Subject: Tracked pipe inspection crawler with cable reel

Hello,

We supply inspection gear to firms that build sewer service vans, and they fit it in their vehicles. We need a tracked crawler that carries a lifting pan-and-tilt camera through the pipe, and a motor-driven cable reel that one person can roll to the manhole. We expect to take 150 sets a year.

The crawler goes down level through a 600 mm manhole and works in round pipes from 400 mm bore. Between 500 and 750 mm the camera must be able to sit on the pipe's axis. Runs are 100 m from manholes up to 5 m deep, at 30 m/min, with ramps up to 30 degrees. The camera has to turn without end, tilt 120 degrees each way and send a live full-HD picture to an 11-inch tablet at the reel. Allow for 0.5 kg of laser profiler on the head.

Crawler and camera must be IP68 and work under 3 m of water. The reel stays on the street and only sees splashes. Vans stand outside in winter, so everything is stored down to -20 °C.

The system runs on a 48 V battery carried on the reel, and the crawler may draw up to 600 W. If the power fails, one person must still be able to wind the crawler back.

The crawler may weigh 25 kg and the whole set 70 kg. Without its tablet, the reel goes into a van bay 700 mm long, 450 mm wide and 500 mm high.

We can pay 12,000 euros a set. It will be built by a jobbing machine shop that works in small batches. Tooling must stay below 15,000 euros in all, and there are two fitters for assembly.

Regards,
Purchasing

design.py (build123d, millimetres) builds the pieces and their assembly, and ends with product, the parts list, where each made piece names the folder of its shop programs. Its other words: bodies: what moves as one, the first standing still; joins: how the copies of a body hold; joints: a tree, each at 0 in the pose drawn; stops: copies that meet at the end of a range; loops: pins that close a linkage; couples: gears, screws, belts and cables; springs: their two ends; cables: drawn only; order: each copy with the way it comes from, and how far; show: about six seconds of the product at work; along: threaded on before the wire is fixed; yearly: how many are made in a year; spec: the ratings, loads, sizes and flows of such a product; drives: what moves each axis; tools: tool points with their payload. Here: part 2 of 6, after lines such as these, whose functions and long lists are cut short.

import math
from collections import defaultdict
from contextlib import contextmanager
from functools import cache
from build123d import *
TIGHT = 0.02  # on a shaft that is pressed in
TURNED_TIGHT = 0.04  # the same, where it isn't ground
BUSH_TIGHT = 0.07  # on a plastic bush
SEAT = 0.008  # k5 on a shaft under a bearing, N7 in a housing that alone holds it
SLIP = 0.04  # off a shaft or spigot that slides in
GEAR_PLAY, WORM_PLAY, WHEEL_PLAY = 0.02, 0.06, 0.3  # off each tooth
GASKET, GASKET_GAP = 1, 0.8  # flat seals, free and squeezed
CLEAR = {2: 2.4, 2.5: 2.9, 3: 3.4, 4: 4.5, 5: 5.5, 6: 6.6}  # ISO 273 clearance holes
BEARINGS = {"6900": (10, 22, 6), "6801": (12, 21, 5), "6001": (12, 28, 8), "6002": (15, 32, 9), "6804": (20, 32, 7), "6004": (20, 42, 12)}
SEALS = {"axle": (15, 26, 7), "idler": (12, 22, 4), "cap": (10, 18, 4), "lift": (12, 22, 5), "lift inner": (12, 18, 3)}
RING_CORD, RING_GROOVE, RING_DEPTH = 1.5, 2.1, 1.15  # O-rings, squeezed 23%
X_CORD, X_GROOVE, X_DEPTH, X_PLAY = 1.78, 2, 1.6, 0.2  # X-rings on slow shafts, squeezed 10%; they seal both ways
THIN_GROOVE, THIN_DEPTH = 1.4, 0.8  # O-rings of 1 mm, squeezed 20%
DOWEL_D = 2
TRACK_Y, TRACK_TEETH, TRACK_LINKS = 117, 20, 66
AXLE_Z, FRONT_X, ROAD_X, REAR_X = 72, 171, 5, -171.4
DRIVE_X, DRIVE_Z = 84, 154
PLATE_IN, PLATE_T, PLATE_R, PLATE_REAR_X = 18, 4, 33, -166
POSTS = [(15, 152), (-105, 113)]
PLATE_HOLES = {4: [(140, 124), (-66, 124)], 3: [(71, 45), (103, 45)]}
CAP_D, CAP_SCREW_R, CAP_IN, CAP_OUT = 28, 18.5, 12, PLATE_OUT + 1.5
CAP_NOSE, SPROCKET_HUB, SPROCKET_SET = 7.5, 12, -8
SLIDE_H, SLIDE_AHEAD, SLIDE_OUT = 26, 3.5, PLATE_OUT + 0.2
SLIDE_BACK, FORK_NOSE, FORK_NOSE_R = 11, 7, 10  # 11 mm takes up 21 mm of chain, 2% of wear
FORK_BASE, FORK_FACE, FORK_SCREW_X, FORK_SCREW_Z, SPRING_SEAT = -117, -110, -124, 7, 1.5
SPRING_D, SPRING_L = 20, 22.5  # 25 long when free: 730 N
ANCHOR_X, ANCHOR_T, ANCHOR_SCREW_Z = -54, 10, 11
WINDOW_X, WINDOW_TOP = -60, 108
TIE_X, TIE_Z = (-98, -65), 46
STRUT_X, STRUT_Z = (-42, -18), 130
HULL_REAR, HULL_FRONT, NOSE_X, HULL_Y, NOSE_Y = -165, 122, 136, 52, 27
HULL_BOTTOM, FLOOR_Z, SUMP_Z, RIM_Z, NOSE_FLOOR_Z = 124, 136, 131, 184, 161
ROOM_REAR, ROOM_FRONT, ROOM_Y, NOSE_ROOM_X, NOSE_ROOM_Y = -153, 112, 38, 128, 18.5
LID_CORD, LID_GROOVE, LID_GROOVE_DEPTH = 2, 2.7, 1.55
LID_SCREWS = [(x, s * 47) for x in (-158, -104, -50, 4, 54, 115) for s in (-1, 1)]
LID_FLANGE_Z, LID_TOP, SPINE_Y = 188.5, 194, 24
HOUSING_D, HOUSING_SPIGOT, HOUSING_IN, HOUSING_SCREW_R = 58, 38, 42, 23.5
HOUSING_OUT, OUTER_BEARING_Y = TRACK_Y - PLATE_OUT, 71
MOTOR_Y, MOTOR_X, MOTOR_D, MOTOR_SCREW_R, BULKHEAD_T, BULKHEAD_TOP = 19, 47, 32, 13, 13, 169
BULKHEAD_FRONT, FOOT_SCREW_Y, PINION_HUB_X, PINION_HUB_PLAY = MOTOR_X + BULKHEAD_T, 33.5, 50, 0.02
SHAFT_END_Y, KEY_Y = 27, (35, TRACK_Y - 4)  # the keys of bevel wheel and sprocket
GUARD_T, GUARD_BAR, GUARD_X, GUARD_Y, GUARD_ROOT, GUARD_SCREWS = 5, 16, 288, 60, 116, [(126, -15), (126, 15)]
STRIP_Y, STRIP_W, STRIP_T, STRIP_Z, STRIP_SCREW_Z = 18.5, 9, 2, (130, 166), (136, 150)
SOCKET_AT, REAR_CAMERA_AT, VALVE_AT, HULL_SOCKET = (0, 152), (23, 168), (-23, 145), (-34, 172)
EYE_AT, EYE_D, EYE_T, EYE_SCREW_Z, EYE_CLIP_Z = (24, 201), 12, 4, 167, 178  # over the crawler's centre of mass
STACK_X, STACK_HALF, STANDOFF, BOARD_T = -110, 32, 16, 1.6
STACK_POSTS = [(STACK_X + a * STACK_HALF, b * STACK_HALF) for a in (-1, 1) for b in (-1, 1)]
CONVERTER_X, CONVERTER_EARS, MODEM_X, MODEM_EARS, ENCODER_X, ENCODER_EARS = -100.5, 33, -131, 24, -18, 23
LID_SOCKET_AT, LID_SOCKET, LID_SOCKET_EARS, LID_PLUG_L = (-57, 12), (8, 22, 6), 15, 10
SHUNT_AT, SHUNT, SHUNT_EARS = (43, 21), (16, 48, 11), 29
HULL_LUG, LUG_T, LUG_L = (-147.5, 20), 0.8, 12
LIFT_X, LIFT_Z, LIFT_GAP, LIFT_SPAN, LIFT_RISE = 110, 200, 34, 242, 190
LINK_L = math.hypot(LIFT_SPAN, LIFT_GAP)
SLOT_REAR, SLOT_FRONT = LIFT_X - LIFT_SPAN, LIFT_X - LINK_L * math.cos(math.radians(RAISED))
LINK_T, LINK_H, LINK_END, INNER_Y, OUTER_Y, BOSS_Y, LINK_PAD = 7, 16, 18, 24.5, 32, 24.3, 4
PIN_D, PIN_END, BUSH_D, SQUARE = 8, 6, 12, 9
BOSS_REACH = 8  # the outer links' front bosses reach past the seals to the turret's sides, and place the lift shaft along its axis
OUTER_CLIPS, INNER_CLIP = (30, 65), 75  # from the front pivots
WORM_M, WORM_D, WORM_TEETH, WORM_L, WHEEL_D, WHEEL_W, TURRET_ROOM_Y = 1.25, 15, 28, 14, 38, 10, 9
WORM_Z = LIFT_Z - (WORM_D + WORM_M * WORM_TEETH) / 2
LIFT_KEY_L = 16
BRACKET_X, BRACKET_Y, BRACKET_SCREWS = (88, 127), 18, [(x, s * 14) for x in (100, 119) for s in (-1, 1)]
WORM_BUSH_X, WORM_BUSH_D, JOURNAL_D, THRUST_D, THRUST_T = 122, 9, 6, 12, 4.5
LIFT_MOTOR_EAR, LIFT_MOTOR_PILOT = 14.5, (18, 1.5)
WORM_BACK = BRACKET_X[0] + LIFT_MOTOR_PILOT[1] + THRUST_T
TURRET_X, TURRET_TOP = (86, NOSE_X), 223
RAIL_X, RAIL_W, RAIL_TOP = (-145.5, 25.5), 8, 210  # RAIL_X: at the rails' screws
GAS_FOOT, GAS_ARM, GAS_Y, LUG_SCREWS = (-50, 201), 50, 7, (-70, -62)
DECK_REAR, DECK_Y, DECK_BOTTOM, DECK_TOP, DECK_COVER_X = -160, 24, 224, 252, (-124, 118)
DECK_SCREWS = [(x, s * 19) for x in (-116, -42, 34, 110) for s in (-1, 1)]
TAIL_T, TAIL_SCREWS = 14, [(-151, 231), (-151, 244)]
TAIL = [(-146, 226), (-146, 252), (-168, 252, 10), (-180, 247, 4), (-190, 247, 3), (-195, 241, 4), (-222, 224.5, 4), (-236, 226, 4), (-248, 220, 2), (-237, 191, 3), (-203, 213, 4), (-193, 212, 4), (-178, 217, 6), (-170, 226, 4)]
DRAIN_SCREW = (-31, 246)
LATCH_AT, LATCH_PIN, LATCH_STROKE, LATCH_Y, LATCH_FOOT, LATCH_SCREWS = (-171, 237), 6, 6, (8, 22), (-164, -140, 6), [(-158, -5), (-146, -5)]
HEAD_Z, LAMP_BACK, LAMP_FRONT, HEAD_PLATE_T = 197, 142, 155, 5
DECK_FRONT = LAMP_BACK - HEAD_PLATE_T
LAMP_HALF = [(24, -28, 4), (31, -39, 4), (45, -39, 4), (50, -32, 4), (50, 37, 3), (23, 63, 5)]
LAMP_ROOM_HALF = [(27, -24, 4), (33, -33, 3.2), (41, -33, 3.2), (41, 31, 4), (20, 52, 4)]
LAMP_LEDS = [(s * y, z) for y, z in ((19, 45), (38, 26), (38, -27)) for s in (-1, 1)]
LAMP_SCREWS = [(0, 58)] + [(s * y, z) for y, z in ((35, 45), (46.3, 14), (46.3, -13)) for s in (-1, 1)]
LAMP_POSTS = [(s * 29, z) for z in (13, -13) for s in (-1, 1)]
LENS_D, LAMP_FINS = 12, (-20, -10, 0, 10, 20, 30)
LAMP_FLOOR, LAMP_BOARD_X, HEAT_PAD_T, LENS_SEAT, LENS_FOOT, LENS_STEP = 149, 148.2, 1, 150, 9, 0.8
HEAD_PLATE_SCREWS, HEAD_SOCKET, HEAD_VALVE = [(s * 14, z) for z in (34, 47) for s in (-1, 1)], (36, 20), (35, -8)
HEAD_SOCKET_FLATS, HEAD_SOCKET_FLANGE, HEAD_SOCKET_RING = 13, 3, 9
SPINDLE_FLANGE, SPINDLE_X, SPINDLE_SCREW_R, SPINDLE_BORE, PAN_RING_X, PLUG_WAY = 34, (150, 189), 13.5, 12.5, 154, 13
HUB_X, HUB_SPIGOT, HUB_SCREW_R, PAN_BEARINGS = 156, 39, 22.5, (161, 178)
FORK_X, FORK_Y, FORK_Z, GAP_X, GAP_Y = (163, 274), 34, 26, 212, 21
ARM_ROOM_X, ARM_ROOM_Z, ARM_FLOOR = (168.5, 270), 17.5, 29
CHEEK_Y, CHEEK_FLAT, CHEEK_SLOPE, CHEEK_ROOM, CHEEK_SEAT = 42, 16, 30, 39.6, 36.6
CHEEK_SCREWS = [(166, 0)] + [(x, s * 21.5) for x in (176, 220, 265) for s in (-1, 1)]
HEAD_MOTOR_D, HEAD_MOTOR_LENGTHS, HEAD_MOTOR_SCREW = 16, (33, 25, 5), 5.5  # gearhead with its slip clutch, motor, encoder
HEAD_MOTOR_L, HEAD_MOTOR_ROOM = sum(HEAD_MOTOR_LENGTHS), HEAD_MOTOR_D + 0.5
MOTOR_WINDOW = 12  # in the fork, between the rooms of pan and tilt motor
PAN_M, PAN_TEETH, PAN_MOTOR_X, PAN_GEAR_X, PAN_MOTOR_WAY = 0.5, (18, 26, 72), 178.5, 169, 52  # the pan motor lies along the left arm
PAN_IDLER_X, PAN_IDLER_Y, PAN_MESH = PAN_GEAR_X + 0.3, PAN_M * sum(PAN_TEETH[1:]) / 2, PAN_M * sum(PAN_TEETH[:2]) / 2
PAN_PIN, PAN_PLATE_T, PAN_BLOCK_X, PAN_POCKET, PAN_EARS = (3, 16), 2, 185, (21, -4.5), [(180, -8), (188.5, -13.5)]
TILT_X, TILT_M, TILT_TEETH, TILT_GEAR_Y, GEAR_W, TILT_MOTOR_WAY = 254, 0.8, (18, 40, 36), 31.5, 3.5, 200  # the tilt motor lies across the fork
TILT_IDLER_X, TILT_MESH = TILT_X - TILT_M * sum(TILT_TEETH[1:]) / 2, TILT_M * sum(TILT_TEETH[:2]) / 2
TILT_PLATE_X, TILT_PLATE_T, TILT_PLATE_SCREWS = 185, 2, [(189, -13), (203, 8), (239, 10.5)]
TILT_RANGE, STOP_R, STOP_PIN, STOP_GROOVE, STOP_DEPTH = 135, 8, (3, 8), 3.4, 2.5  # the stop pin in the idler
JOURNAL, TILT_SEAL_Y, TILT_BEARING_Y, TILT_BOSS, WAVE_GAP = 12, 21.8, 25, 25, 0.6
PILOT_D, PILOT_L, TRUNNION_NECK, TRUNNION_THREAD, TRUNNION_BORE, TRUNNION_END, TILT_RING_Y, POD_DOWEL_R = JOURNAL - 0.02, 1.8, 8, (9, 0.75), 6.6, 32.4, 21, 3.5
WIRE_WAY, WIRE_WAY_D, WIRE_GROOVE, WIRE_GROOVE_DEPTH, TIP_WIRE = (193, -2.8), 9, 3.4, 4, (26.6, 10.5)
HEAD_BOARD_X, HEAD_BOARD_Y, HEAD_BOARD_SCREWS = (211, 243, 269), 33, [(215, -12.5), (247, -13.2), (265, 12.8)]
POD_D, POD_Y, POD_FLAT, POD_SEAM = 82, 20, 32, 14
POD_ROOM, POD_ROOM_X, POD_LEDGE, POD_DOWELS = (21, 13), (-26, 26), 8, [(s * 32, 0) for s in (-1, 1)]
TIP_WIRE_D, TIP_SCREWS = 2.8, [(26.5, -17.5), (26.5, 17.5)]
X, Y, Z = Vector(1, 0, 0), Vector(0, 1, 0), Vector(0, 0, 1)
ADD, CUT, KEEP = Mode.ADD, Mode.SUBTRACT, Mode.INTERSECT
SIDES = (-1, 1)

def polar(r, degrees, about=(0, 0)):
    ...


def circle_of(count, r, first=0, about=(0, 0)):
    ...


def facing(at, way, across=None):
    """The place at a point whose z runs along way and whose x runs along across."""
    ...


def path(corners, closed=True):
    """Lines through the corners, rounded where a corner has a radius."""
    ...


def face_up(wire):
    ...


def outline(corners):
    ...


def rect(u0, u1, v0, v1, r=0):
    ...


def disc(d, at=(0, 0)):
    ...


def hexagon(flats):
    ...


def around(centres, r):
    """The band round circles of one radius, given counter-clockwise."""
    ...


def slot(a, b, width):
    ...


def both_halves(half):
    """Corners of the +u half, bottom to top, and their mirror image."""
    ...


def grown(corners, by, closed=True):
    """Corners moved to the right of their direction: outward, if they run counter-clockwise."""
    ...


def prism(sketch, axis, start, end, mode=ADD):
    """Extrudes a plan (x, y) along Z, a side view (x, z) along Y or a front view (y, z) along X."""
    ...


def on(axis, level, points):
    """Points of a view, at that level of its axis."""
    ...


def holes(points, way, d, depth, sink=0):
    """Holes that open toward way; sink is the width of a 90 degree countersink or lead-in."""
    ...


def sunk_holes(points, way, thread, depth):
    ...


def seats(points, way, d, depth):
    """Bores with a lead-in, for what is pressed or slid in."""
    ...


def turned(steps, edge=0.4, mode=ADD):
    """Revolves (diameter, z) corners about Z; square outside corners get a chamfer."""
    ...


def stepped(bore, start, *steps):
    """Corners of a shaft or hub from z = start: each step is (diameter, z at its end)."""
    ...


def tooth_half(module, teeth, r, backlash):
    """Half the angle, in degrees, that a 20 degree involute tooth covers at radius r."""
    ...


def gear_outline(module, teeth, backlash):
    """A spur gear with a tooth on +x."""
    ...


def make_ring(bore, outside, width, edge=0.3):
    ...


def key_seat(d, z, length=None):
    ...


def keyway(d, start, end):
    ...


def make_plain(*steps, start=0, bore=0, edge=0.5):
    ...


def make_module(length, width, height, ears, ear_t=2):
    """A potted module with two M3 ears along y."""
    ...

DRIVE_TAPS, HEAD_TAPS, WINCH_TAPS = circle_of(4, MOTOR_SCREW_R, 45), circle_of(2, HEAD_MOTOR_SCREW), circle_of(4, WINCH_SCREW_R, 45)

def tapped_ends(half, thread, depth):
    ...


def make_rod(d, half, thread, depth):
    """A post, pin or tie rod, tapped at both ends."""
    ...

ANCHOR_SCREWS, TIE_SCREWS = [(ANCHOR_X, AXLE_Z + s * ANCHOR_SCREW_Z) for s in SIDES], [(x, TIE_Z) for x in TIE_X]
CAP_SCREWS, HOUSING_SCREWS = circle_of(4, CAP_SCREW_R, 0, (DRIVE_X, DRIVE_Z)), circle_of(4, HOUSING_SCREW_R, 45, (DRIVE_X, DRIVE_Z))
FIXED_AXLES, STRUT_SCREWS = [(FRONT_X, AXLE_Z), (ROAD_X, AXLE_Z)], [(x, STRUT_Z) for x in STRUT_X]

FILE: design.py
def track_plate():
    """What both plates of a track share, in the side view."""
    low, high, end = AXLE_Z - SLIDE_H / 2 - 0.15, AXLE_Z + SLIDE_H / 2 + 0.15, REAR_X - SLIDE_BACK - FORK_NOSE
    prism(around([(FRONT_X, AXLE_Z), (DRIVE_X, DRIVE_Z), (PLATE_REAR_X, AXLE_Z)], PLATE_R), Z, 0, PLATE_T)
    prism(outline([(end, low, FORK_NOSE_R), (WINDOW_X, low, 4), (WINDOW_X, WINDOW_TOP, 7), (-93, WINDOW_TOP, 7), (-112, high, 3), (end, high, FORK_NOSE_R)]), Z, 0, PLATE_T, CUT)
    for d, points in ((CLEAR[6], FIXED_AXLES + POSTS), (CLEAR[4], ANCHOR_SCREWS), (CLEAR[3], TIE_SCREWS), *PLATE_HOLES.items()):
        holes(on(Z, PLATE_T, points), Z, d, PLATE_T)


def make_outer_plate():
    with BuildPart() as plate:
        track_plate()
        holes([(DRIVE_X, DRIVE_Z, PLATE_T)], Z, CAP_D + 0.2, PLATE_T)
        holes(on(Z, PLATE_T, CAP_SCREWS), Z, CLEAR[3], PLATE_T)
    return plate.part


def make_inner_plate():
    with BuildPart() as plate:
        track_plate()
        for d, points in ((20, [(DRIVE_X, DRIVE_Z)]), (CLEAR[5], HOUSING_SCREWS), (CLEAR[6], STRUT_SCREWS)):
            holes(on(Z, PLATE_T, points), Z, d, PLATE_T)
    return plate.part


CAP_SEAL_Z = PLATE_IN + 0.3


def make_hub_cap():
    """A lip seal lies on each side of its bearing."""
    outside, (_, seal_d, seal_w) = BEARINGS["6900"][1] - SEAT, SEALS["cap"]
    with BuildPart() as cap:
        turned([(outside, CAP_NOSE), (CAP_D, CAP_NOSE), (CAP_D, CAP_IN), (44, CAP_IN), (44, PLATE_IN), (CAP_D, PLATE_IN), (CAP_D, CAP_OUT), (10.6, CAP_OUT), (10.6, CAP_SEAL_Z + seal_w),
                (seal_d, CAP_SEAL_Z + seal_w), (seal_d, PLATE_IN), (outside, PLATE_IN)])
        holes(on(Z, PLATE_IN, circle_of(4, CAP_SCREW_R)), Z, 3, PLATE_IN - CAP_IN)
    return cap.part


FORK_SCREWS = [(FORK_SCREW_X - REAR_X, s * FORK_SCREW_Z) for s in SIDES]


def make_tension_fork():
    """Its origin is on the rear axle."""
    base, face, half = FORK_BASE - REAR_X, FORK_FACE - REAR_X, SLIDE_H / 2
    with BuildPart() as fork:
        prism(outline([(-FORK_NOSE, -half, FORK_NOSE_R), (face, -half), (face, half), (-FORK_NOSE, half, FORK_NOSE_R)]), Y, -SLIDE_OUT, SLIDE_OUT)
        prism(outline([(-20, -PLATE_IN), (38, -PLATE_IN, 4), (42, -15), (base, -15, 3.2), (base, 15, 3.2), (42, 15), (38, PLATE_IN, 4), (-20, PLATE_IN)]), Z, -half, half, CUT)
        holes([(face, 0, 0)], X, SPRING_D + 0.5, SPRING_SEAT)
        for s in SIDES:
            holes([(0, s * SLIDE_OUT, 0)], Y * s, CLEAR[6], 6)
            holes(on(Y, s * SLIDE_OUT, FORK_SCREWS), Y * s, 3, 9)
    return fork.part


def make_die_spring():
    """Five turns of flat wire with ground ends, as fitted."""
    turns, wire = 5, 3.4
    pitch = SPRING_L / turns
    section = Plane.XZ * rect(5.3, SPRING_D / 2 - 0.2, -wire / 2, wire / 2, 0.8)
    with BuildPart() as spring:
        add(Solid.sweep(section, Wire([Edge.make_helix(pitch, SPRING_L, 7.5)]), is_frenet=True))
        prism(disc(SPRING_D + 2), Z, 0, SPRING_L, KEEP)
    return spring.part


def make_slide_cover():
    with BuildPart() as cover:
        prism(outline([(-18.5, -7, 5), (-11, -15, 5), (52, -15, 2), (52, 15, 2), (-11, 15, 5), (-18.5, 7, 5)]), Z, 0, 2)
        holes([(0, 0, 2)], Z, CLEAR[6], 2)
        holes(on(Z, 2, FORK_SCREWS), Z, CLEAR[3], 2)
    return cover.part


def make_spring_anchor():
    with BuildPart() as anchor:
        Box(ANCHOR_T, 2 * PLATE_IN, 2 * ANCHOR_SCREW_Z + 10)
        holes([(ANCHOR_T / 2, 0, 0)], X, 10, ANCHOR_T)  # M10 for the tension rod
        for s in SIDES:
            holes([(0, s * PLATE_IN, e * ANCHOR_SCREW_Z) for e in SIDES], Y * s, 4, 10.5)
    return anchor.part


def make_tie_block():
    half = (TIE_X[1] - TIE_X[0]) / 2
    with BuildPart() as block:
        Box(2 * half + 10, 2 * PLATE_IN, 10)
        for s in SIDES:
            holes([(e * half, s * PLATE_IN, 0) for e in SIDES], Y * s, 3, 8)
    return block.part


def make_track_strut():
    half = (STRUT_X[1] - STRUT_X[0]) / 2
    with BuildPart() as strut:
        prism(rect(-half - 8, half + 8, -8, 8, 3), Z, 0, HOUSING_OUT - HULL_Y)
        holes([(s * half, 0, 0) for s in SIDES], -Z, CLEAR[6], HOUSING_OUT - HULL_Y)
    return strut.part


HOUSING_RING_Y = 47


def spigot(d, ring_z):
    """Corners of a spigot's O-ring groove, rising in z."""
    return [(d - SLIP, ring_z - RING_GROOVE / 2), (d - 2 * RING_DEPTH, ring_z - RING_GROOVE / 2), (d - 2 * RING_DEPTH, ring_z + RING_GROOVE / 2), (d - SLIP, ring_z + RING_GROOVE / 2)]


def make_axle_housing():
    """z is the distance from the crawler's middle."""
    _, outside, width = BEARINGS["6002"]
    with BuildPart() as housing:
        turned([(outside - SEAT, HOUSING_IN), (HOUSING_SPIGOT - SLIP, HOUSING_IN), *spigot(HOUSING_SPIGOT, HOUSING_RING_Y), (HOUSING_SPIGOT - SLIP, HULL_Y), (HOUSING_D, HULL_Y), (HOUSING_D, HOUSING_OUT),
                (SEALS["axle"][1], HOUSING_OUT), (SEALS["axle"][1], OUTER_BEARING_Y + width), (outside - SEAT, OUTER_BEARING_Y + width)], 0.3)
        holes(on(Z, HOUSING_OUT, circle_of(4, HOUSING_SCREW_R, 45)), Z, CLEAR[5], HOUSING_OUT - HULL_Y)
    return housing.part


def make_drive_shaft():
    width = BEARINGS["6002"][2]
    with BuildPart() as shaft:
        turned(stepped(0, SHAFT_END_Y, (12 - 0.02, HOUSING_IN + 0.2), (15 + SEAT, HOUSING_IN + width), (19, OUTER_BEARING_Y), (15 + SEAT, OUTER_BEARING_Y + width), (15 - SLIP, TRACK_Y - SPROCKET_HUB),
                       (12 - 0.02, TRACK_Y + CAP_IN - 0.2), (10 + SEAT, TRACK_Y + CAP_OUT)))
        for z in KEY_Y:
            key_seat(12, z)
    return shaft.part


# ================================================================ hull (x, y and z are the crawler's)
def plan_of(half):
    """Corners of the -y half, rear to front, and their mirror image."""
    return [*half, *[(x, -y, r) for x, y, r in reversed(half)]]


HULL_PLAN = plan_of([(HULL_REAR, -HULL_Y, 5), (HULL_FRONT, -HULL_Y, 5), (HULL_FRONT, -NOSE_Y, 9), (NOSE_X, -NOSE_Y, 4)])
ROOM_PLAN = plan_of([(ROOM_REAR, -ROOM_Y, 8.5), (ROOM_FRONT, -ROOM_Y, 8.5), (ROOM_FRONT, -NOSE_ROOM_Y, 6), (NOSE_ROOM_X, -NOSE_ROOM_Y, 4.5)])
LID_SEAL = grown(ROOM_PLAN, 3.5)
FOOT_SCREWS = [(MOTOR_X + BULKHEAD_T / 2, s * FOOT_SCREW_Y) for s in SIDES]
MODULE_SCREWS = [(x, s * ears) for x, ears in ((CONVERTER_X, CONVERTER_EARS), (MODEM_X, MODEM_EARS)) for s in SIDES]
ENCODER_SCREWS, EYE_SCREWS = [(ENCODER_X + s * ENCODER_EARS, 0) for s in SIDES], [(EYE_AT[0] + s * 7, EYE_SCREW_Z) for s in SIDES]
STRIP_SCREWS = [(s * STRIP_Y, z) for s in SIDES for z in STRIP_SCREW_Z]
LID_SOCKET_SCREWS = [(LID_SOCKET_AT[0] + s * LID_SOCKET_EARS, LID_SOCKET_AT[1]) for s in SIDES]
SHUNT_SCREWS = [(SHUNT_AT[0] + s * SHUNT_EARS, SHUNT_AT[1]) for s in SIDES]


def make_hull():
    with BuildPart() as hull:
        prism(outline(HULL_PLAN), Z, HULL_BOTTOM, RIM_Z)
        prism(outline(ROOM_PLAN), Z, NOSE_FLOOR_Z, RIM_Z, CUT)
        prism(rect(ROOM_REAR, ROOM_FRONT, -ROOM_Y, ROOM_Y, 8.5), Z, FLOOR_Z, RIM_Z, CUT)
        prism(rect(DRIVE_X - 16, DRIVE_X + 16, -ROOM_Y, ROOM_Y, 8.5), Z, SUMP_Z, FLOOR_Z, CUT)
        prism(outline(grown(LID_SEAL, LID_GROOVE / 2)) - outline(grown(LID_SEAL, -LID_GROOVE / 2)), Z, RIM_Z - LID_GROOVE_DEPTH, RIM_Z, CUT)
        prism(rect(GUARD_ROOT, NOSE_X, -HULL_Y, HULL_Y), Z, HULL_BOTTOM, HULL_BOTTOM + GUARD_T, CUT)
        holes(on(Z, RIM_Z, LID_SCREWS), Z, 4, 10.5)
        holes(on(Z, FLOOR_Z, [*FOOT_SCREWS, HULL_LUG]), Z, 4, 9.3)
        holes(on(Z, FLOOR_Z, STACK_POSTS + MODULE_SCREWS), Z, 3, 8)
        holes(on(Z, HULL_BOTTOM + GUARD_T, GUARD_SCREWS), -Z, 6, 14.5)
        for s in SIDES:
            holes([(DRIVE_X, s * HULL_Y, DRIVE_Z)], Y * s, HOUSING_SPIGOT, HULL_Y - HOUSING_IN, HOUSING_SPIGOT + 1.6)
            holes([(DRIVE_X, s * HULL_Y, DRIVE_Z)], Y * s, 28, HULL_Y - ROOM_Y)
            holes(on(Y, s * HULL_Y, HOUSING_SCREWS + EYE_SCREWS), Y * s, 5, 10.6)
            holes(on(Y, s * HULL_Y, STRUT_SCREWS), Y * s, 6, 16.5)
        holes(on(X, NOSE_X, STRIP_SCREWS), X, 2.5, 8)
        holes(on(Y, HULL_Y, [HULL_SOCKET]), Y, 12, HULL_Y - ROOM_Y)  # M12 x 1, IEC 61076-2-101
        for at, thread in ((SOCKET_AT, 20), (REAR_CAMERA_AT, 12), (VALVE_AT, 8)):  # M20 x 1.5, M12 x 1.5, M8
            holes(on(X, HULL_REAR, [at]), -X, thread, ROOM_REAR - HULL_REAR)
    return hull.part


def make_nose_strip():
    """In the front view."""
    with BuildPart() as rubbing_strip:
        prism(rect(-STRIP_W / 2, STRIP_W / 2, *STRIP_Z, 1), Z, 0, STRIP_T)
        sunk_holes([(0, z, STRIP_T) for z in STRIP_SCREW_Z], Z, 2.5, STRIP_T)
    return rubbing_strip.part


def make_lifting_eye():
    """In the side view. The manhole rope's two hooks go in here, so that the lift never carries the crawler."""
    x, z = EYE_AT
    with BuildPart() as eye:
        prism(outline([(x - 13, EYE_SCREW_Z - 7, 4), (x + 13, EYE_SCREW_Z - 7, 4), (x + 13, z + 13, 12), (x - 13, z + 13, 12)]), Z, 0, EYE_T)
        for d, points in ((EYE_D, [EYE_AT]), (CLEAR[5], EYE_SCREWS), (3, [(x, EYE_CLIP_Z)])):
            holes(on(Z, EYE_T, points), Z, d, EYE_T)
    return eye.part


def make_laid_ring(corners, cord):
    """An O-ring as it lies in its groove."""
    line = path(corners)
    with BuildPart() as ring:
        sweep(Plane(line @ 0, z_dir=line % 0) * disc(cord), line)
    return ring.part


def make_hull_plug():
    """An angled plug; its lead leaves along x."""
    with BuildPart() as plug:
        turned(stepped(0, 0, (15, 9), (13, 20)), 1)
        prism(disc(9, (0, 14)), X, 0, 24)
        holes([(0, 0, 0)], -Z, 12, 7.5)
    return plug.part


def lid_plug_nose(play):
    """With a barb on each side."""
    back, half = -LID_SOCKET[0] / 2, LID_SOCKET[1] / 2 - 2 + play
    nose = outline(plan_of([(back, -half, 0), (-1 - play, -half, 0), (-1 - play, -half - 0.5, 0), (1, -half, 0), (2 + play, -half, 0)]))
    return nose, 1 - play, LID_SOCKET[2] - 1 + play


def make_lid_socket():
    """Its mouth opens toward -x."""
    nose, low, high = lid_plug_nose(0.05)
    with BuildPart() as socket:
        add(make_module(*LID_SOCKET, LID_SOCKET_EARS))
        prism(nose, Z, low, high, CUT)
    return socket.part


def make_lid_plug():
    (nose, low, high), mouth = lid_plug_nose(0), -LID_SOCKET[0] / 2
    with BuildPart() as plug:
        prism(nose, Z, low, high)
        prism(rect(mouth - LID_PLUG_L, mouth, -10, 10, 0.5), Z, 0.3, LID_SOCKET[2])
    return plug.part


RAIL_SCREWS = [(x, s * (SPINE_Y - RAIL_W / 2)) for x in RAIL_X for s in SIDES]
SEAL_Y = SPINE_Y - SEALS["lift"][2]
BUSH_Y = SEAL_Y - SEALS["lift inner"][2]


def make_lid():
    with BuildPart() as lid:
        prism(outline(HULL_PLAN), Z, RIM_Z, LID_FLANGE_Z)
        prism(outline([(HULL_REAR, LID_FLANGE_Z), (TURRET_X[1], LID_FLANGE_Z), (TURRET_X[1], TURRET_TOP - 4), (TURRET_X[1] - 4, TURRET_TOP), (TURRET_X[0] + 4, TURRET_TOP), (TURRET_X[0], TURRET_TOP - 4),
                       (TURRET_X[0], LID_TOP), (HULL_REAR, LID_TOP)]), Y, -SPINE_Y, SPINE_Y)
        prism(outline(HULL_PLAN), Z, RIM_Z, TURRET_TOP, KEEP)
        prism(rect(12, LIFT_X, -TURRET_ROOM_Y, TURRET_ROOM_Y, 4.2), Z, RIM_Z, RIM_Z + 3.5, CUT)
        prism(rect(LIFT_X - 19.6, LIFT_X + 19.6, -TURRET_ROOM_Y, TURRET_ROOM_Y, 4.2), Z, RIM_Z, LIFT_Z + 19.6, CUT)
        for s in SIDES:
            seats([(LIFT_X, s * SPINE_Y, LIFT_Z)], Y * s, *SEALS["lift"][1:])
            seats([(LIFT_X, s * SEAL_Y, LIFT_Z)], Y * s, *SEALS["lift inner"][1:])
            seats([(LIFT_X, s * BUSH_Y, LIFT_Z)], Y * s, 16, BUSH_Y - TURRET_ROOM_Y)
        sunk_holes(on(Z, LID_FLANGE_Z, LID_SCREWS), Z, 4, LID_FLANGE_Z - RIM_Z)
        holes(on(Z, LID_TOP, RAIL_SCREWS + [(x, 0) for x in LUG_SCREWS]), Z, 3, 7.7)
        holes(on(Z, RIM_Z, BRACKET_SCREWS), -Z, 3, 9)
        holes(on(Z, RIM_Z, ENCODER_SCREWS + LID_SOCKET_SCREWS + SHUNT_SCREWS), -Z, 3, 7.7)
        holes(on(Z, LID_TOP, LATCH_SCREWS), Z, 4, 8.2)
    return lid.part


MOTOR_SCREWS = [(s * MOTOR_Y + u, DRIVE_Z + v) for s in SIDES for u, v in DRIVE_TAPS]

def make_motor_bulkhead():
    """Each motor's pilot and its pinion's bearing lie in one bore; the heads of the motor's screws keep the bearing in."""
    half, (_, outside, width) = ROOM_Y - 0.3, BEARINGS["6801"]
    axes = on(X, BULKHEAD_FRONT, [(s * MOTOR_Y, DRIVE_Z) for s in SIDES])
    with BuildPart() as bulkhead:
        prism(rect(-half, half, FLOOR_Z, BULKHEAD_TOP) - disc(24, (0, WORM_Z)), X, MOTOR_X, BULKHEAD_FRONT)
        holes(axes, X, 16, BULKHEAD_T)
        holes(axes, X, outside - SEAT, width)
        holes(on(X, BULKHEAD_FRONT, MOTOR_SCREWS), X, CLEAR[3], BULKHEAD_T)
        holes(on(Z, BULKHEAD_TOP, FOOT_SCREWS), Z, CLEAR[4], BULKHEAD_TOP - FLOOR_Z)
    return bulkhead.part


def make_guard():
    with BuildPart() as guard:
        prism(outline(plan_of([(GUARD_ROOT + 0.5, -NOSE_Y, 3), (142, -NOSE_Y, 12), (185, -GUARD_Y, 20), (GUARD_X, -GUARD_Y, 12)])), Z, 0, GUARD_T)
        prism(outline(plan_of([(152, -14, 6), (191, GUARD_BAR - GUARD_Y, 12), (GUARD_X - GUARD_BAR, GUARD_BAR - GUARD_Y, 6)])), Z, 0, GUARD_T, CUT)
        holes(on(Z, GUARD_T, GUARD_SCREWS), Z, CLEAR[6], GUARD_T)
    return guard.part


def make_board(sketch, screws, d, thickness=BOARD_T):
    with BuildPart() as board:
        prism(sketch, Z, 0, thickness)
        if screws:
            holes(on(Z, thickness, screws), Z, d, thickness)
    return board.part


def make_drive_board():
    half = STACK_HALF + 4
    return make_board(rect(-half, half, -half, half, 2), [(x - STACK_X, y) for x, y in STACK_POSTS], 3.2)


def make_control_board():
    half = STACK_HALF + 4
    return make_board(rect(-half, half + 2, -half, half, 2), [(x - STACK_X, y) for x, y in STACK_POSTS], 3.2)


# ================================================================ lift
WORM_LEAD, WORM_ROOT, WORM_SCREW_X = math.pi * WORM_M, WORM_D - 2.5 * WORM_M, WORM_BACK + 3.5


def make_worm():
    """One start, right-handed; z = 0 lies under the wheel's axis, with a gap on +x."""
    flank, tip = math.tan(math.radians(20)), WORM_D / 2 + WORM_M
    gap = [(r, WORM_LEAD / 4 + WORM_PLAY + (r - WORM_D / 2) * flank) for r in (WORM_ROOT / 2, tip + 0.3)]
    groove = Solid.sweep(Plane.XZ * outline([(r, -h) for r, h in gap] + gap[::-1]), Wire([Edge.make_helix(WORM_LEAD, WORM_LEAD, WORM_D / 2)]), is_frenet=True)
    with BuildPart() as worm:
        turned(stepped(0, WORM_BACK - LIFT_X, (WORM_ROOT - 0.2, -WORM_L / 2), (2 * tip, WORM_L / 2), (11, WORM_BUSH_X - THRUST_T - 0.05 - LIFT_X), (JOURNAL_D - 0.07, BRACKET_X[1] - 0.5 - LIFT_X)))
        for k in range(-3, 3):
            add(Pos(0, 0, k * WORM_LEAD) * groove, mode=CUT)
        holes([(0, 0, WORM_BACK - LIFT_X)], -Z, 6, 11)
        holes([(6, 0, WORM_SCREW_X - LIFT_X)], X, 3, 6)
    return worm.part


def make_worm_bush():
    """Pressed in, its bore closes by 0.02 and leaves the journal 0.05."""
    return make_plain((WORM_BUSH_D + TURNED_TIGHT, BRACKET_X[1]), start=WORM_BUSH_X, bore=JOURNAL_D, edge=0.2)


def make_worm_wheel():
    """Throated: each gap follows the worm's helix, so that the flanks meet along a line (360 MPa at the lift's peak torque)."""
    pitch_r, centres, wrap = WORM_M * WORM_TEETH / 2, LIFT_Z - WORM_Z, 100
    radii = [pitch_r + WORM_M * h for h in (-1.25, -0.8, 0, 0.6, 1.2)]
    flank = [polar(r, 180 / WORM_TEETH - tooth_half(WORM_M, WORM_TEETH, r, WHEEL_PLAY)) for r in radii]
    section = Plane.XZ * outline([(centres - u, v) for u, v in flank] + [(centres - u, -v) for u, v in flank[::-1]])
    gap = Solid.sweep(section, Wire([Edge.make_helix(WORM_LEAD, WORM_LEAD * wrap / 360, WORM_D / 2)]), is_frenet=True)
    gap = facing((centres, 0, 0), Y, -X) * Pos(0, 0, -WORM_LEAD * wrap / 720) * Rot(0, 0, -wrap / 2) * gap
    with BuildPart() as wheel:
        turned(stepped(12, 0.15 - TURRET_ROOM_Y, (20, -WHEEL_W / 2), (WHEEL_D, WHEEL_W / 2), (20, TURRET_ROOM_Y - 0.15)))
        Torus(centres, WORM_D / 2 - WORM_M, mode=CUT)
        add([Rot(0, 0, (k + 0.5) * 360 / WORM_TEETH) * gap for k in range(WORM_TEETH)], mode=CUT)
        keyway(12, -TURRET_ROOM_Y, TURRET_ROOM_Y)
    return wheel.part


def make_worm_bracket():
    (back, front), bottom = BRACKET_X, WORM_Z - 12
    with BuildPart() as bracket:
        prism(outline(plan_of([(back, -BRACKET_Y, 0), (front, -BRACKET_Y, 4.5)])), Z, bottom, RIM_Z)
        prism(rect(back + 6, WORM_BUSH_X, -10, 10, 3.2), Z, bottom, RIM_Z, CUT)
        prism(slot((0, WORM_Z), (0, RIM_Z + 10), 18.1), X, back, back + 10, CUT)
        holes([(front, 0, WORM_Z)], X, WORM_BUSH_D, front - WORM_BUSH_X)
        holes([(back, s * LIFT_MOTOR_EAR, WORM_Z) for s in SIDES], -X, 3, 6.7)
        holes(on(Z, bottom, BRACKET_SCREWS), -Z, CLEAR[3], RIM_Z - bottom)
        holes(on(Z, bottom, BRACKET_SCREWS), -Z, 6, 3.2)
    return bracket.part


def make_lift_shaft():
    end, half = OUTER_Y + LINK_T - 0.2, (SQUARE - SLIP) / 2
    with BuildPart() as shaft:
        turned(stepped(0, -end, (12 - 0.03, end)))
        for s in SIDES:
            prism(disc(14) - rect(-half, half, -half, half), Z, s * BOSS_Y, s * end, CUT)
        key_seat(12, 0, LIFT_KEY_L)
        tapped_ends(end, 6, 14)
    return shaft.part


def make_shaft_bush():
    """Pressed in, its bore closes by 0.07 and leaves the shaft 0.06."""
    return make_ring(12.1, 16 + BUSH_TIGHT, BUSH_Y - TURRET_ROOM_Y - 0.2)


def link_bar():
    """A link along +x from its front pivot, its inner face on z = 0."""
    reach, r, h = 20, LINK_END / 2, LINK_H / 2
    prism(outline(plan_of([(-r, -r, r), (r + 2, -r, 10), (reach, -h, 10), (LINK_L - reach, -h, 10), (LINK_L - r - 2, -r, 10), (LINK_L + r, -r, r)])), Z, 0, LINK_T)


def make_outer_link():
    with BuildPart() as link:
        link_bar()
        prism(outline([(LINK_L - 46, LINK_T), (LINK_L - 12, LINK_T), (LINK_L - 12, LINK_T + LINK_PAD), (LINK_L - 42, LINK_T + LINK_PAD)]), Y, -LINK_H / 2, LINK_H / 2)
        prism([slot((0, 0), (BOSS_REACH, 0), LINK_END - 1), disc(LINK_END - 1, (LINK_L, 0))], Z, BOSS_Y - OUTER_Y, 0)
        prism(rect(-SQUARE / 2, SQUARE / 2, -SQUARE / 2, SQUARE / 2), Z, -10, 10, CUT)
        seats([(x, 0, 0) for x in (GAS_ARM, LINK_L / 2)], -Z, PIN_END, LINK_T)
        holes([(LINK_L, 0, BOSS_Y - OUTER_Y)], -Z, PIN_D + 0.2, OUTER_Y - BOSS_Y)
        seats([(LINK_L, 0, 0)], -Z, PIN_END, LINK_T)
        holes([(x, LINK_H / 2, LINK_T / 2) for x in OUTER_CLIPS], Y, 3, 7)
    return link.part


def make_inner_link():
    with BuildPart() as link:
        link_bar()
        seats([(0, 0, 0), (LINK_L, 0, 0)], -Z, PIN_END, LINK_T)
        seats([(LINK_L / 2, 0, LINK_T)], Z, BUSH_D, LINK_T)
        holes([(INNER_CLIP, LINK_H / 2, LINK_T / 2)], Y, 3, 7)
    return link.part


def make_link_pin(shoulder):
    """Its ends slide into the links, which screws clamp against its shoulders; between them it runs in bushes, with 0.07 of play once they are pressed in."""
    end = shoulder + LINK_T - 0.2
    with BuildPart() as pin:
        turned(stepped(0, -end, (PIN_END - SLIP, -shoulder), (PIN_D - SLIP, shoulder), (PIN_END - SLIP, end)), 0.2)
        tapped_ends(end, 4, 11.5)
    return pin.part


def make_long_pin():
    return make_link_pin(OUTER_Y)


def make_short_pin():
    return make_link_pin(INNER_Y)


def make_roller_stub():
    end = INNER_Y + LINK_T - 0.2
    with BuildPart() as stub:
        turned(stepped(0, 14.4, (11.5, 16.4), (PIN_D - SLIP, INNER_Y), (PIN_END - SLIP, end)), 0.2)
        holes([(0, 0, end)], Z, 4, 11.5)
    return stub.part


def make_pivot_bush():
    return make_ring(PIN_D + 0.1, BUSH_D + BUSH_TIGHT, LINK_T)


def make_pivot_sleeve():
    return make_ring(PIN_D + 0.1, BUSH_D + TURNED_TIGHT, 2 * DECK_Y)


def make_slide_rail():
    """In the side view; the roller's travel ends 1 mm before each end."""
    with BuildPart() as rail:
        prism(outline([(RAIL_X[0] - 4.5, 0), (SLOT_REAR - 7, 0), (SLOT_REAR - 7, BUSH_D + 0.2, 4.2), (SLOT_FRONT + 7, BUSH_D + 0.2, 4.2), (SLOT_FRONT + 7, 0), (RAIL_X[1] + 4.5, 0),
                       (RAIL_X[1] + 4.5, RAIL_TOP - LID_TOP, 1), (RAIL_X[0] - 4.5, RAIL_TOP - LID_TOP, 1)]), Z, -RAIL_W / 2, RAIL_W / 2)
        holes([(x, RAIL_TOP - LID_TOP, 0) for x in RAIL_X], Y, CLEAR[3], RAIL_TOP - LID_TOP)
    return rail.part


def make_strut_lug():
    x, z = GAS_FOOT[0], GAS_FOOT[1] - LID_TOP
    with BuildPart() as lug:
        prism(outline([(LUG_SCREWS[0] - 4.5, 0), (x + 6, 0), (x + 6, z + 6, 6), (x - 6, z + 6, 4), (x - 6, 4, 2.2), (LUG_SCREWS[0] - 4.5, 4)]), Z, -4.3, 4.3)
        holes([(x, z, 4.3)], Z, 6, 8.6)
        holes([(u, 4, 0) for u in LUG_SCREWS], Y, CLEAR[3], 4)
    return lug.part


def make_strut_pin():
    return make_rod(6 + TIGHT, GAS_Y + 2.8, 3, 7)


def make_gas_barrel():
    """Along z from its eye, which turns about y."""
    with BuildPart() as barrel:
        turned([(0, 8), (12, 8), (12, 72), (4.1, 72), (4.1, 14), (0, 14)], 1)
        prism(slot((0, 0), (0, 5), 11) - disc(6.1), Y, -2.5, 2.5)
    return barrel.part


def make_gas_rod():
    with BuildPart() as rod:
        turned(stepped(0, 6, (4, 92)))
        prism(slot((0, 0), (0, 4), 14) - disc(PIN_D + 0.1), Y, -2.5, 2.5)
    return rod.part


def make_deck():
    pins, front = LIFT_Z + LIFT_GAP, [(u, HEAD_Z + v) for u, v in HEAD_PLATE_SCREWS]
    with BuildPart() as deck:
        prism(outline([(DECK_REAR, DECK_BOTTOM), (DECK_FRONT, DECK_BOTTOM), (DECK_FRONT, DECK_TOP + 7), (DECK_COVER_X[1] + 6, DECK_TOP + 7), (DECK_COVER_X[1] + 1, DECK_TOP + 2), (DECK_COVER_X[1] + 1, DECK_TOP),
                       (DECK_REAR + 4, DECK_TOP), (DECK_REAR, DECK_TOP - 4)]), Y, -DECK_Y, DECK_Y)
        prism(rect(SLOT_REAR - 5, LIFT_X - 14, -16, 16, 6.5), Z, DECK_BOTTOM, pins + 8, CUT)
        prism(rect(DECK_COVER_X[0] + 4, DECK_COVER_X[1] - 4, -14, 14, 6.5), Z, pins + 11, DECK_TOP, CUT)
        prism(slot((SLOT_REAR - 1, pins), (SLOT_FRONT + 1, pins), BUSH_D + 0.2), Y, -DECK_Y, DECK_Y, CUT)
        prism(rect(DECK_REAR - 10, TAIL[0][0] + 3.5, -TAIL_T / 2 - 0.05, TAIL_T / 2 + 0.05, 3.2), Z, DECK_BOTTOM, DECK_TOP, CUT)
        holes([(LIFT_X, DECK_Y, pins)], Y, BUSH_D, 2 * DECK_Y)
        holes(on(Y, DECK_Y, TAIL_SCREWS), Y, CLEAR[4], 2 * DECK_Y)
        holes(on(Z, DECK_TOP, DECK_SCREWS), Z, 3, 8)
        holes(on(X, DECK_FRONT, front), X, 4, 11.5)
        for s in SIDES:
            holes(on(Y, s * DECK_Y, [DRAIN_SCREW]), Y * s, 3, DECK_Y - 13)
    return deck.part


def make_deck_cover():
    with BuildPart() as cover:
        prism(rect(*DECK_COVER_X, -DECK_Y, DECK_Y, 3), Z, 0, 3)
        sunk_holes(on(Z, 3, DECK_SCREWS), Z, 3, 3)
    return cover.part


def make_tail_arm():
    with BuildPart() as tail:
        prism(outline(TAIL), Z, -TAIL_T / 2, TAIL_T / 2)
        holes(on(Z, TAIL_T / 2, TAIL_SCREWS), Z, 4, TAIL_T)
        holes(on(Z, -TAIL_T / 2, [LATCH_AT]), -Z, LATCH_PIN + 0.3, 7, LATCH_PIN + 1.3)
    return tail.part


def make_latch_post():
    """In the side view. Its pin ties the folded deck to the lid, so that a hand under the deck or the tail arm lifts the hull's 190 N by the pin and not by the worm."""
    (x, z), (back, front, t), (near, far) = LATCH_AT, LATCH_FOOT, LATCH_Y
    stem = RAIL_X[0] - 6
    with BuildPart() as post:
        prism(outline([(back, LID_TOP), (stem, LID_TOP), (stem, RAIL_TOP, 4), (x + 10, DECK_BOTTOM - 2, 4.2), (x + 10, z + 10, 9), (x - 10, z + 10, 9), (x - 10, DECK_BOTTOM, 6), (back, LID_TOP + t, 4.2)]), Z, -far, -near)
        prism(rect(back, front, LID_TOP, LID_TOP + t), Z, -near, 12)
        holes([(x, z, -near)], Z, 12, far - near)  # M12 x 1.5
        holes([(u, LID_TOP + t, -y) for u, y in LATCH_SCREWS], Y, CLEAR[4], t)
    return post.part


LATCH_THREAD, LATCH_HEX = LATCH_Y[1] - LATCH_Y[0], 6


def make_latch_body():
    with BuildPart() as body:
        prism(hexagon(14), Z, 0, LATCH_HEX)
        turned(stepped(0, -LATCH_THREAD, (12, 0)), 0.6)
        turned(stepped(0, -LATCH_THREAD, (LATCH_PIN + 0.05, -10), (8.1, -8 + LATCH_STROKE), (LATCH_PIN + 0.05, LATCH_HEX)), 0, CUT)
    return body.part


def make_latch_pin():
    """With its knob; its spring pushes it in, and a quarter turn rests it in the drawn-back place."""
    with BuildPart() as pin:
        turned(stepped(0, -LATCH_THREAD - LATCH_STROKE, (LATCH_PIN - 0.03, -10), (8, -8), (LATCH_PIN - 0.03, LATCH_HEX + 0.2), (14, LATCH_HEX + 12), (21, LATCH_HEX + 19)), 0.6)
    return pin.part


# ================================================================ lamp housing and camera head (x is the crawler's, z from the pan axis)
def lamp_outline(fins=True):
    whole = outline(both_halves(LAMP_HALF))
    return whole - [disc(4.4, (s * 50.7, z)) for s in SIDES for z in LAMP_FINS] if fins else whole


def make_head_plate():
    with BuildPart() as plate:
        prism(lamp_outline(), Z, 0, HEAD_PLATE_T)
        sunk_holes(on(Z, HEAD_PLATE_T, HEAD_PLATE_SCREWS), Z, 4, HEAD_PLATE_T)
        holes(on(Z, HEAD_PLATE_T, LAMP_SCREWS), Z, 2.5, HEAD_PLATE_T)
        holes([(*HEAD_SOCKET, HEAD_PLATE_T)], Z, 8, HEAD_PLATE_T)  # M8 x 1
        holes([(*HEAD_VALVE, HEAD_PLATE_T)], Z, 5, HEAD_PLATE_T)
    return plate.part


def make_head_socket():
    """Screwed into the head plate from behind; a groove in its hexagon flange holds the O-ring."""
    with BuildPart() as socket:
        prism(hexagon(HEAD_SOCKET_FLATS), Z, 0, HEAD_SOCKET_FLANGE)
        turned(stepped(0, -HEAD_PLATE_T, (8, HEAD_SOCKET_FLANGE + 7)), 0.5)
        prism(disc(HEAD_SOCKET_RING + 2 * THIN_GROOVE) - disc(HEAD_SOCKET_RING), Z, 0, THIN_DEPTH, CUT)
    return socket.part


def make_gasket(sketch, screws=(), d=0):
    return make_board(sketch, screws, d, GASKET)


LAMP_SEAL = grown(both_halves(LAMP_ROOM_HALF), 1.95)


def make_lamp_housing():
    """It is screwed metal to metal on the head plate, over an O-ring; water presses each lens on its shoulder."""
    boss = SPINDLE_X[0] - 4
    with BuildPart() as housing:
        prism(lamp_outline(False), X, LAMP_BACK, LAMP_FRONT)
        prism(lamp_outline(False) - lamp_outline(), X, LAMP_BACK, LAMP_FRONT - 5, CUT)
        prism(outline(both_halves(LAMP_ROOM_HALF)), X, LAMP_BACK, LAMP_FLOOR, CUT)
        prism(outline(grown(LAMP_SEAL, RING_GROOVE / 2)) - outline(grown(LAMP_SEAL, -RING_GROOVE / 2)), X, LAMP_BACK, LAMP_BACK + RING_DEPTH, CUT)
        prism(disc(SPINDLE_FLANGE + 5), X, boss, LAMP_FLOOR)
        prism([disc(5.5, p) for p in LAMP_POSTS], X, LAMP_BOARD_X, LAMP_FLOOR)
        holes([(LAMP_FRONT, 0, 0)], X, SPINDLE_FLANGE, LAMP_FRONT - SPINDLE_X[0])
        holes([(LAMP_FRONT, 0, 0)], X, PLUG_WAY, LAMP_FRONT - boss)
        holes(on(X, boss, circle_of(4, SPINDLE_SCREW_R, 45)), -X, CLEAR[3], 4)
        holes(on(X, LAMP_BOARD_X, LAMP_POSTS), -X, 2, 5)
        holes(on(X, LAMP_FRONT, LAMP_LEDS), X, LENS_D + 0.1, LAMP_FRONT - LENS_SEAT, 17)
        holes(on(X, LENS_SEAT, LAMP_LEDS), X, LENS_FOOT - 1.5, LENS_SEAT - LAMP_FLOOR)
        holes(on(X, LAMP_FRONT, LAMP_SCREWS), X, CLEAR[2.5], LAMP_FRONT - LAMP_BACK)
        holes(on(X, LAMP_FRONT, LAMP_SCREWS), X, 5, 3)
    return housing.part


def make_lamp_lens():
    """Its foot stands on the housing's shoulder, inside an O-ring that its step squeezes."""
    with BuildPart() as lens:
        turned([(0, 1.2), (4.5, 1.2), (4.5, 0), (LENS_FOOT, 0), (LENS_FOOT, LENS_STEP), (LENS_D, LENS_STEP), (LENS_D, 3), (LENS_D - 2, 4), (0, 4)], 0)
    return lens.part


def lamp_board_outline():
    """An arch round the spindle's boss."""
    return outline(both_halves([(21, -23, 1), (27.5, -23, 1), (33.5, -32.4, 1), (40.6, -32.4, 3.2), (40.6, 30.8, 4), (19.8, 51.6, 4)]) + [(-21, 21, 20), (21, 21, 20)])


def make_lamp_board():
    return make_board(lamp_board_outline(), LAMP_POSTS, 2.2)


def make_lamp_heat_pad():
    """Soft silicone gap filler of 3 W/(m K) between the board's copper and the housing: each LED stays within 5 K of the housing."""
    return make_board(lamp_board_outline() - [disc(6, p) for p in LAMP_LEDS], LAMP_POSTS, 6, HEAT_PAD_T)


SPINDLE_RING_D, PAN_NUT_X = 15, PAN_BEARINGS[1] + BEARINGS["6804"][2]
RING_SCREW_X = 175.3


def make_head_spindle():
    back, end = SPINDLE_X
    with BuildPart() as spindle:
        turned([(SPINDLE_BORE, back + RING_DEPTH), (SPINDLE_RING_D + 3, back + RING_DEPTH), (SPINDLE_RING_D + 3, back), *stepped(SPINDLE_BORE, back, (SPINDLE_FLANGE - SLIP, LAMP_FRONT), (PAN_JOURNAL, PAN_BEARINGS[0]),
                (20 + SEAT, PAN_NUT_X - 1.7), (18.6, PAN_NUT_X - 0.2), (20, end))[1:]], 0.3)  # M20 x 1 at the end
        holes(on(Z, LAMP_FRONT, circle_of(4, SPINDLE_SCREW_R, 45)), Z, 3, LAMP_FRONT - back)
        prism(rect(9.4, 12, -6, 6), Z, RING_SCREW_X - 2.5, RING_SCREW_X + 2.5, CUT)
    return spindle.part


HUB_RING_X, PAN_JOURNAL, PAN_SEAL_X = FORK_X[0] + 2.4, 22, HUB_X + 1.2


def make_fork_hub():
    (_, outside, width), bore, relief = BEARINGS["6804"], PAN_JOURNAL + X_PLAY, PAN_BEARINGS[0] - 0.6
    with BuildPart() as hub:
        turned([(bore, HUB_X), (2 * FORK_Z, HUB_X), (2 * FORK_Z, FORK_X[0]), (HUB_SPIGOT - SLIP, FORK_X[0]), *spigot(HUB_SPIGOT, HUB_RING_X), (HUB_SPIGOT - SLIP, PAN_BEARINGS[0] + width),
                (outside - SEAT, PAN_BEARINGS[0] + width), (outside - SEAT, PAN_BEARINGS[0]), (outside - 4, PAN_BEARINGS[0]), (outside - 4, relief), (bore, relief)], 0.3)
        prism(disc(PAN_JOURNAL + 2 * X_DEPTH), Z, PAN_SEAL_X, PAN_SEAL_X + X_GROOVE, CUT)
        holes(on(Z, HUB_X, circle_of(4, HUB_SCREW_R, 45)), -Z, CLEAR[2.5], FORK_X[0] - HUB_X)
        holes(on(Z, HUB_X, circle_of(4, HUB_SCREW_R, 45)), -Z, 5, 3)
    return hub.part


def spur_gear(module, teeth, start, end, hub):
    """Teeth from z = start to end on a turned hub."""
    prism(gear_outline(module, teeth, GEAR_PLAY) - disc(hub[0][0] + 1), Z, start, end)
    turned(hub, 0.3)


def make_pan_gear():
    bore = 20.04
    with BuildPart() as gear:
        spur_gear(PAN_M, PAN_TEETH[2], PAN_GEAR_X - 0.5, PAN_GEAR_X + GEAR_W, stepped(bore, PAN_GEAR_X - 1, (23.6, PAN_GEAR_X), (26, PAN_BEARINGS[1] - 0.5), (23.6, PAN_BEARINGS[1])))
        holes([(13, 0, RING_SCREW_X)], X, 2.5, 6)
    return gear.part


PINION_SCREW_Z = GEAR_W + 1.8


def make_pinion(module, teeth, hub):
    with BuildPart() as pinion:
        spur_gear(module, teeth, 0, GEAR_W, stepped(3, 0, (4.8, 1), (hub, GEAR_W + 3.6)))
        holes([(hub / 2, 0, PINION_SCREW_Z)], X, 2, hub / 2)
    return pinion.part


def make_pan_pinion():
    return make_pinion(PAN_M, PAN_TEETH[0], 7.5)


def make_tilt_pinion():
    return make_pinion(TILT_M, TILT_TEETH[0], 9)


def make_pan_idler():
    with BuildPart() as idler:
        spur_gear(PAN_M, PAN_TEETH[1], PAN_IDLER_X, PAN_GEAR_X + GEAR_W, stepped(PAN_PIN[0] + 0.03, ARM_ROOM_X[0] + 0.15, (6, PAN_MOTOR_X - PAN_PLATE_T - 0.15)))
    return idler.part


STOP_PIN_AT = polar(STOP_R, -180 / TILT_TEETH[1])


def make_tilt_idler():
    with BuildPart() as idler:
        spur_gear(TILT_M, TILT_TEETH[1], TILT_GEAR_Y, TILT_GEAR_Y + GEAR_W, stepped(4.03, ARM_FLOOR + 0.15, (9, CHEEK_ROOM - 0.15)))
        holes([(*STOP_PIN_AT, TILT_GEAR_Y + GEAR_W)], Z, STOP_PIN[0], GEAR_W)
    return idler.part


TILT_BEARING_OUT = TILT_BEARING_Y + BEARINGS["6801"][2]
PILOT_END, GLAND_D = POD_Y - PILOT_L, TRUNNION_NECK + 2 * THIN_DEPTH
GLAND_END, TRUNNION_SCREW_Y = PILOT_END - THIN_GROOVE, (TILT_BEARING_Y + TILT_BEARING_OUT) / 2


def make_tilt_gear():
    """Gear and right journal in one. Its end is piloted in the pod and carries an O-ring, inside which lie its screw and the dowel that drives the pod."""
    with BuildPart() as gear:
        spur_gear(TILT_M, TILT_TEETH[2], TILT_GEAR_Y, TILT_GEAR_Y + GEAR_W,
                  stepped(CLEAR[3], GLAND_END, (JOURNAL - 2 * THIN_DEPTH, PILOT_END), (PILOT_D, TILT_BEARING_Y - 0.5), (JOURNAL + SEAT, TILT_BEARING_OUT), (14.6, TILT_GEAR_Y + 1), (5.2, TILT_GEAR_Y + GEAR_W)))
        holes([(POD_DOWEL_R, 0, GLAND_END)], -Z, DOWEL_D, 3.5)
    return gear.part


def make_trunnion():
    """The left journal: piloted in the pod, with an O-ring on its neck. It slides in its bearing, which a wave washer loads."""
    with BuildPart() as trunnion:
        turned(stepped(TRUNNION_BORE, POD_ROOM[1] + 0.2, (TRUNNION_THREAD[0], GLAND_END), (TRUNNION_NECK, PILOT_END), (PILOT_D, TILT_BEARING_OUT + WAVE_GAP), (15, TRUNNION_END)), 0.3)
        prism(disc(16) - rect(-8, 8, -6.5, 6.5), Z, TILT_BEARING_OUT, TRUNNION_END, CUT)
        holes([(JOURNAL / 2, 0, TRUNNION_SCREW_Y)], X, 2, JOURNAL / 2)
    return trunnion.part


def arm_room():
    return rect(*ARM_ROOM_X, -ARM_ROOM_Z, ARM_ROOM_Z, 4.2)


def stop_groove():
    """The idler's pin meets its ends when the pod has tilted through its range."""
    centre, r = (TILT_IDLER_X, 0), STOP_GROOVE / 2
    end = TILT_RANGE * TILT_TEETH[2] / TILT_TEETH[1] - math.degrees((r - STOP_PIN[0] / 2) / STOP_R)
    arcs = [Edge.make_three_point_arc(*[polar(STOP_R + s * r, a, centre) for a in (-end, 0, end)]) for s in SIDES]
    caps = [Edge.make_three_point_arc(*[polar(r, s * (end + a), polar(STOP_R, s * end, centre)) for a in (0, 90, 180)]) for s in SIDES]
    return face_up(Wire.combine(arcs + caps)[0])


FORK_BORE_X = 191.5
PAN_MOTOR_AT, TILT_MOTOR_AT = polar(PAN_MESH, PAN_MOTOR_WAY, (PAN_IDLER_Y, 0)), polar(TILT_MESH, TILT_MOTOR_WAY, (TILT_IDLER_X, 0))
PAN_MOTOR_SCREWS, TILT_MOTOR_SCREWS = [circle_of(2, HEAD_MOTOR_SCREW, 90, at) for at in (PAN_MOTOR_AT, TILT_MOTOR_AT)]
GROOVE_Z, GROOVE_END = ARM_ROOM_Z - 2.2, ARM_ROOM_X[1] - 2.2
WIRE_GROOVES = {-1: [WIRE_WAY, (196, GROOVE_Z), (260, GROOVE_Z), (GROOVE_END, TIP_WIRE[1])], 1: [(264, -11), (GROOVE_END, -TIP_WIRE[1])]}  # the tip lamps' leads, by side

def make_fork():
    (back, tip), (pan_floor, pan_edge), rear = FORK_X, PAN_POCKET, ARM_ROOM_X[0]
    with BuildPart() as fork:
        prism(rect(back, tip, -FORK_Y, FORK_Y) - rect(GAP_X, tip + 10, -GAP_Y, GAP_Y, 6.5), Z, -FORK_Z, FORK_Z)
        for d, start, end in ((HUB_SPIGOT, back, PAN_BEARINGS[1] - 0.5), (BEARINGS["6804"][1] - SEAT, PAN_BEARINGS[1] - 0.5, PAN_NUT_X)):
            seats([(start, 0, 0)], -X, d, end - start)
        holes([(back, 0, 0)], -X, 28, FORK_BORE_X - back)
        holes(on(X, back, circle_of(4, HUB_SCREW_R, 45)), -X, 2.5, 7.5)
        for s in SIDES:
            prism(arm_room(), Y, s * TILT_BEARING_OUT, s * FORK_Y, CUT)
            prism(arm_room() - disc(TILT_BOSS, (TILT_X, 0)), Y, s * ARM_FLOOR, s * TILT_BEARING_OUT, CUT)
            seats([(TILT_X, s * TILT_BEARING_OUT, 0)], Y * s, BEARINGS["6801"][1] - SEAT, BEARINGS["6801"][2])
            holes([(TILT_X, s * TILT_BEARING_Y, 0)], Y * s, 17, 0.4)
            holes([(TILT_X, s * TILT_BEARING_Y, 0)], Y * s, JOURNAL + X_PLAY, TILT_BEARING_Y - GAP_Y)
            holes([(TILT_X, s * (TILT_SEAL_Y + X_GROOVE), 0)], Y * s, JOURNAL + 2 * X_DEPTH, X_GROOVE)
            holes(on(Y, s * FORK_Y, CHEEK_SCREWS), Y * s, 2, 6.8)
            holes([(tip, s * y, z) for y, z in TIP_SCREWS], X, 2.5, 6.6)
            holes([(tip, s * TIP_WIRE[0], -s * TIP_WIRE[1])], X, TIP_WIRE_D, tip - GROOVE_END)
            for a, b in zip(WIRE_GROOVES[s], WIRE_GROOVES[s][1:]):
                prism(slot(a, b, WIRE_GROOVE), Y, s * (ARM_FLOOR - WIRE_GROOVE_DEPTH), s * ARM_FLOOR, CUT)
        # the pan motor, its bracket and its idler
        motor_end, motor_edge = PAN_MOTOR_X + HEAD_MOTOR_L + 0.5, PAN_MOTOR_AT[1] - HEAD_MOTOR_ROOM / 2
        prism(outline([(PAN_BLOCK_X - 4, motor_edge), (motor_end, motor_edge, 2.2), (motor_end, ARM_ROOM_Z, 2.2), (PAN_BLOCK_X - 4, ARM_ROOM_Z)]), Y, GAP_Y + 2, FORK_Y, CUT)
        prism(outline([(rear, pan_edge), (PAN_BLOCK_X + 2.5, pan_edge, 2.2), (PAN_BLOCK_X + 2.5, ARM_ROOM_Z, 2.2), (rear, ARM_ROOM_Z, 4.2)]), Y, pan_floor, ARM_FLOOR, CUT)
        prism(rect(rear, PAN_MOTOR_X - PAN_PLATE_T, -8.2, 8.2, 2.2), Y, PAN_IDLER_Y - 7.5, ARM_FLOOR, CUT)
        holes(on(Y, ARM_FLOOR, PAN_EARS), Y, 2.5, 7.6)
        # the tilt motor; the leads pass beside it, and their plugs through its bore before it goes in
        prism(disc(HEAD_MOTOR_ROOM, TILT_MOTOR_AT), Y, -ARM_FLOOR, ARM_FLOOR, CUT)
        prism(slot(WIRE_WAY, TILT_MOTOR_AT, WIRE_WAY_D), Y, -ARM_FLOOR, ARM_FLOOR, CUT)
        prism(slot(TILT_MOTOR_AT, (TILT_MOTOR_AT[0], PAN_MOTOR_AT[1]), MOTOR_WINDOW), Y, GAP_Y + 2, ARM_FLOOR, CUT)  # no thin web between the two motors
        holes([(TILT_IDLER_X, -ARM_FLOOR, 0)], -Y, 4, 6)
        prism(stop_groove(), Y, -ARM_FLOOR, STOP_DEPTH - ARM_FLOOR, CUT)
        holes(on(Y, -ARM_FLOOR, TILT_PLATE_SCREWS), -Y, 2, 5.5)
        holes(on(Y, ARM_FLOOR, HEAD_BOARD_SCREWS), Y, 2, 5.5)
    return fork.part


def make_cheek_gasket():
    return make_gasket(rect(*FORK_X, -FORK_Z, FORK_Z, 1) - arm_room(), CHEEK_SCREWS, 2.1)
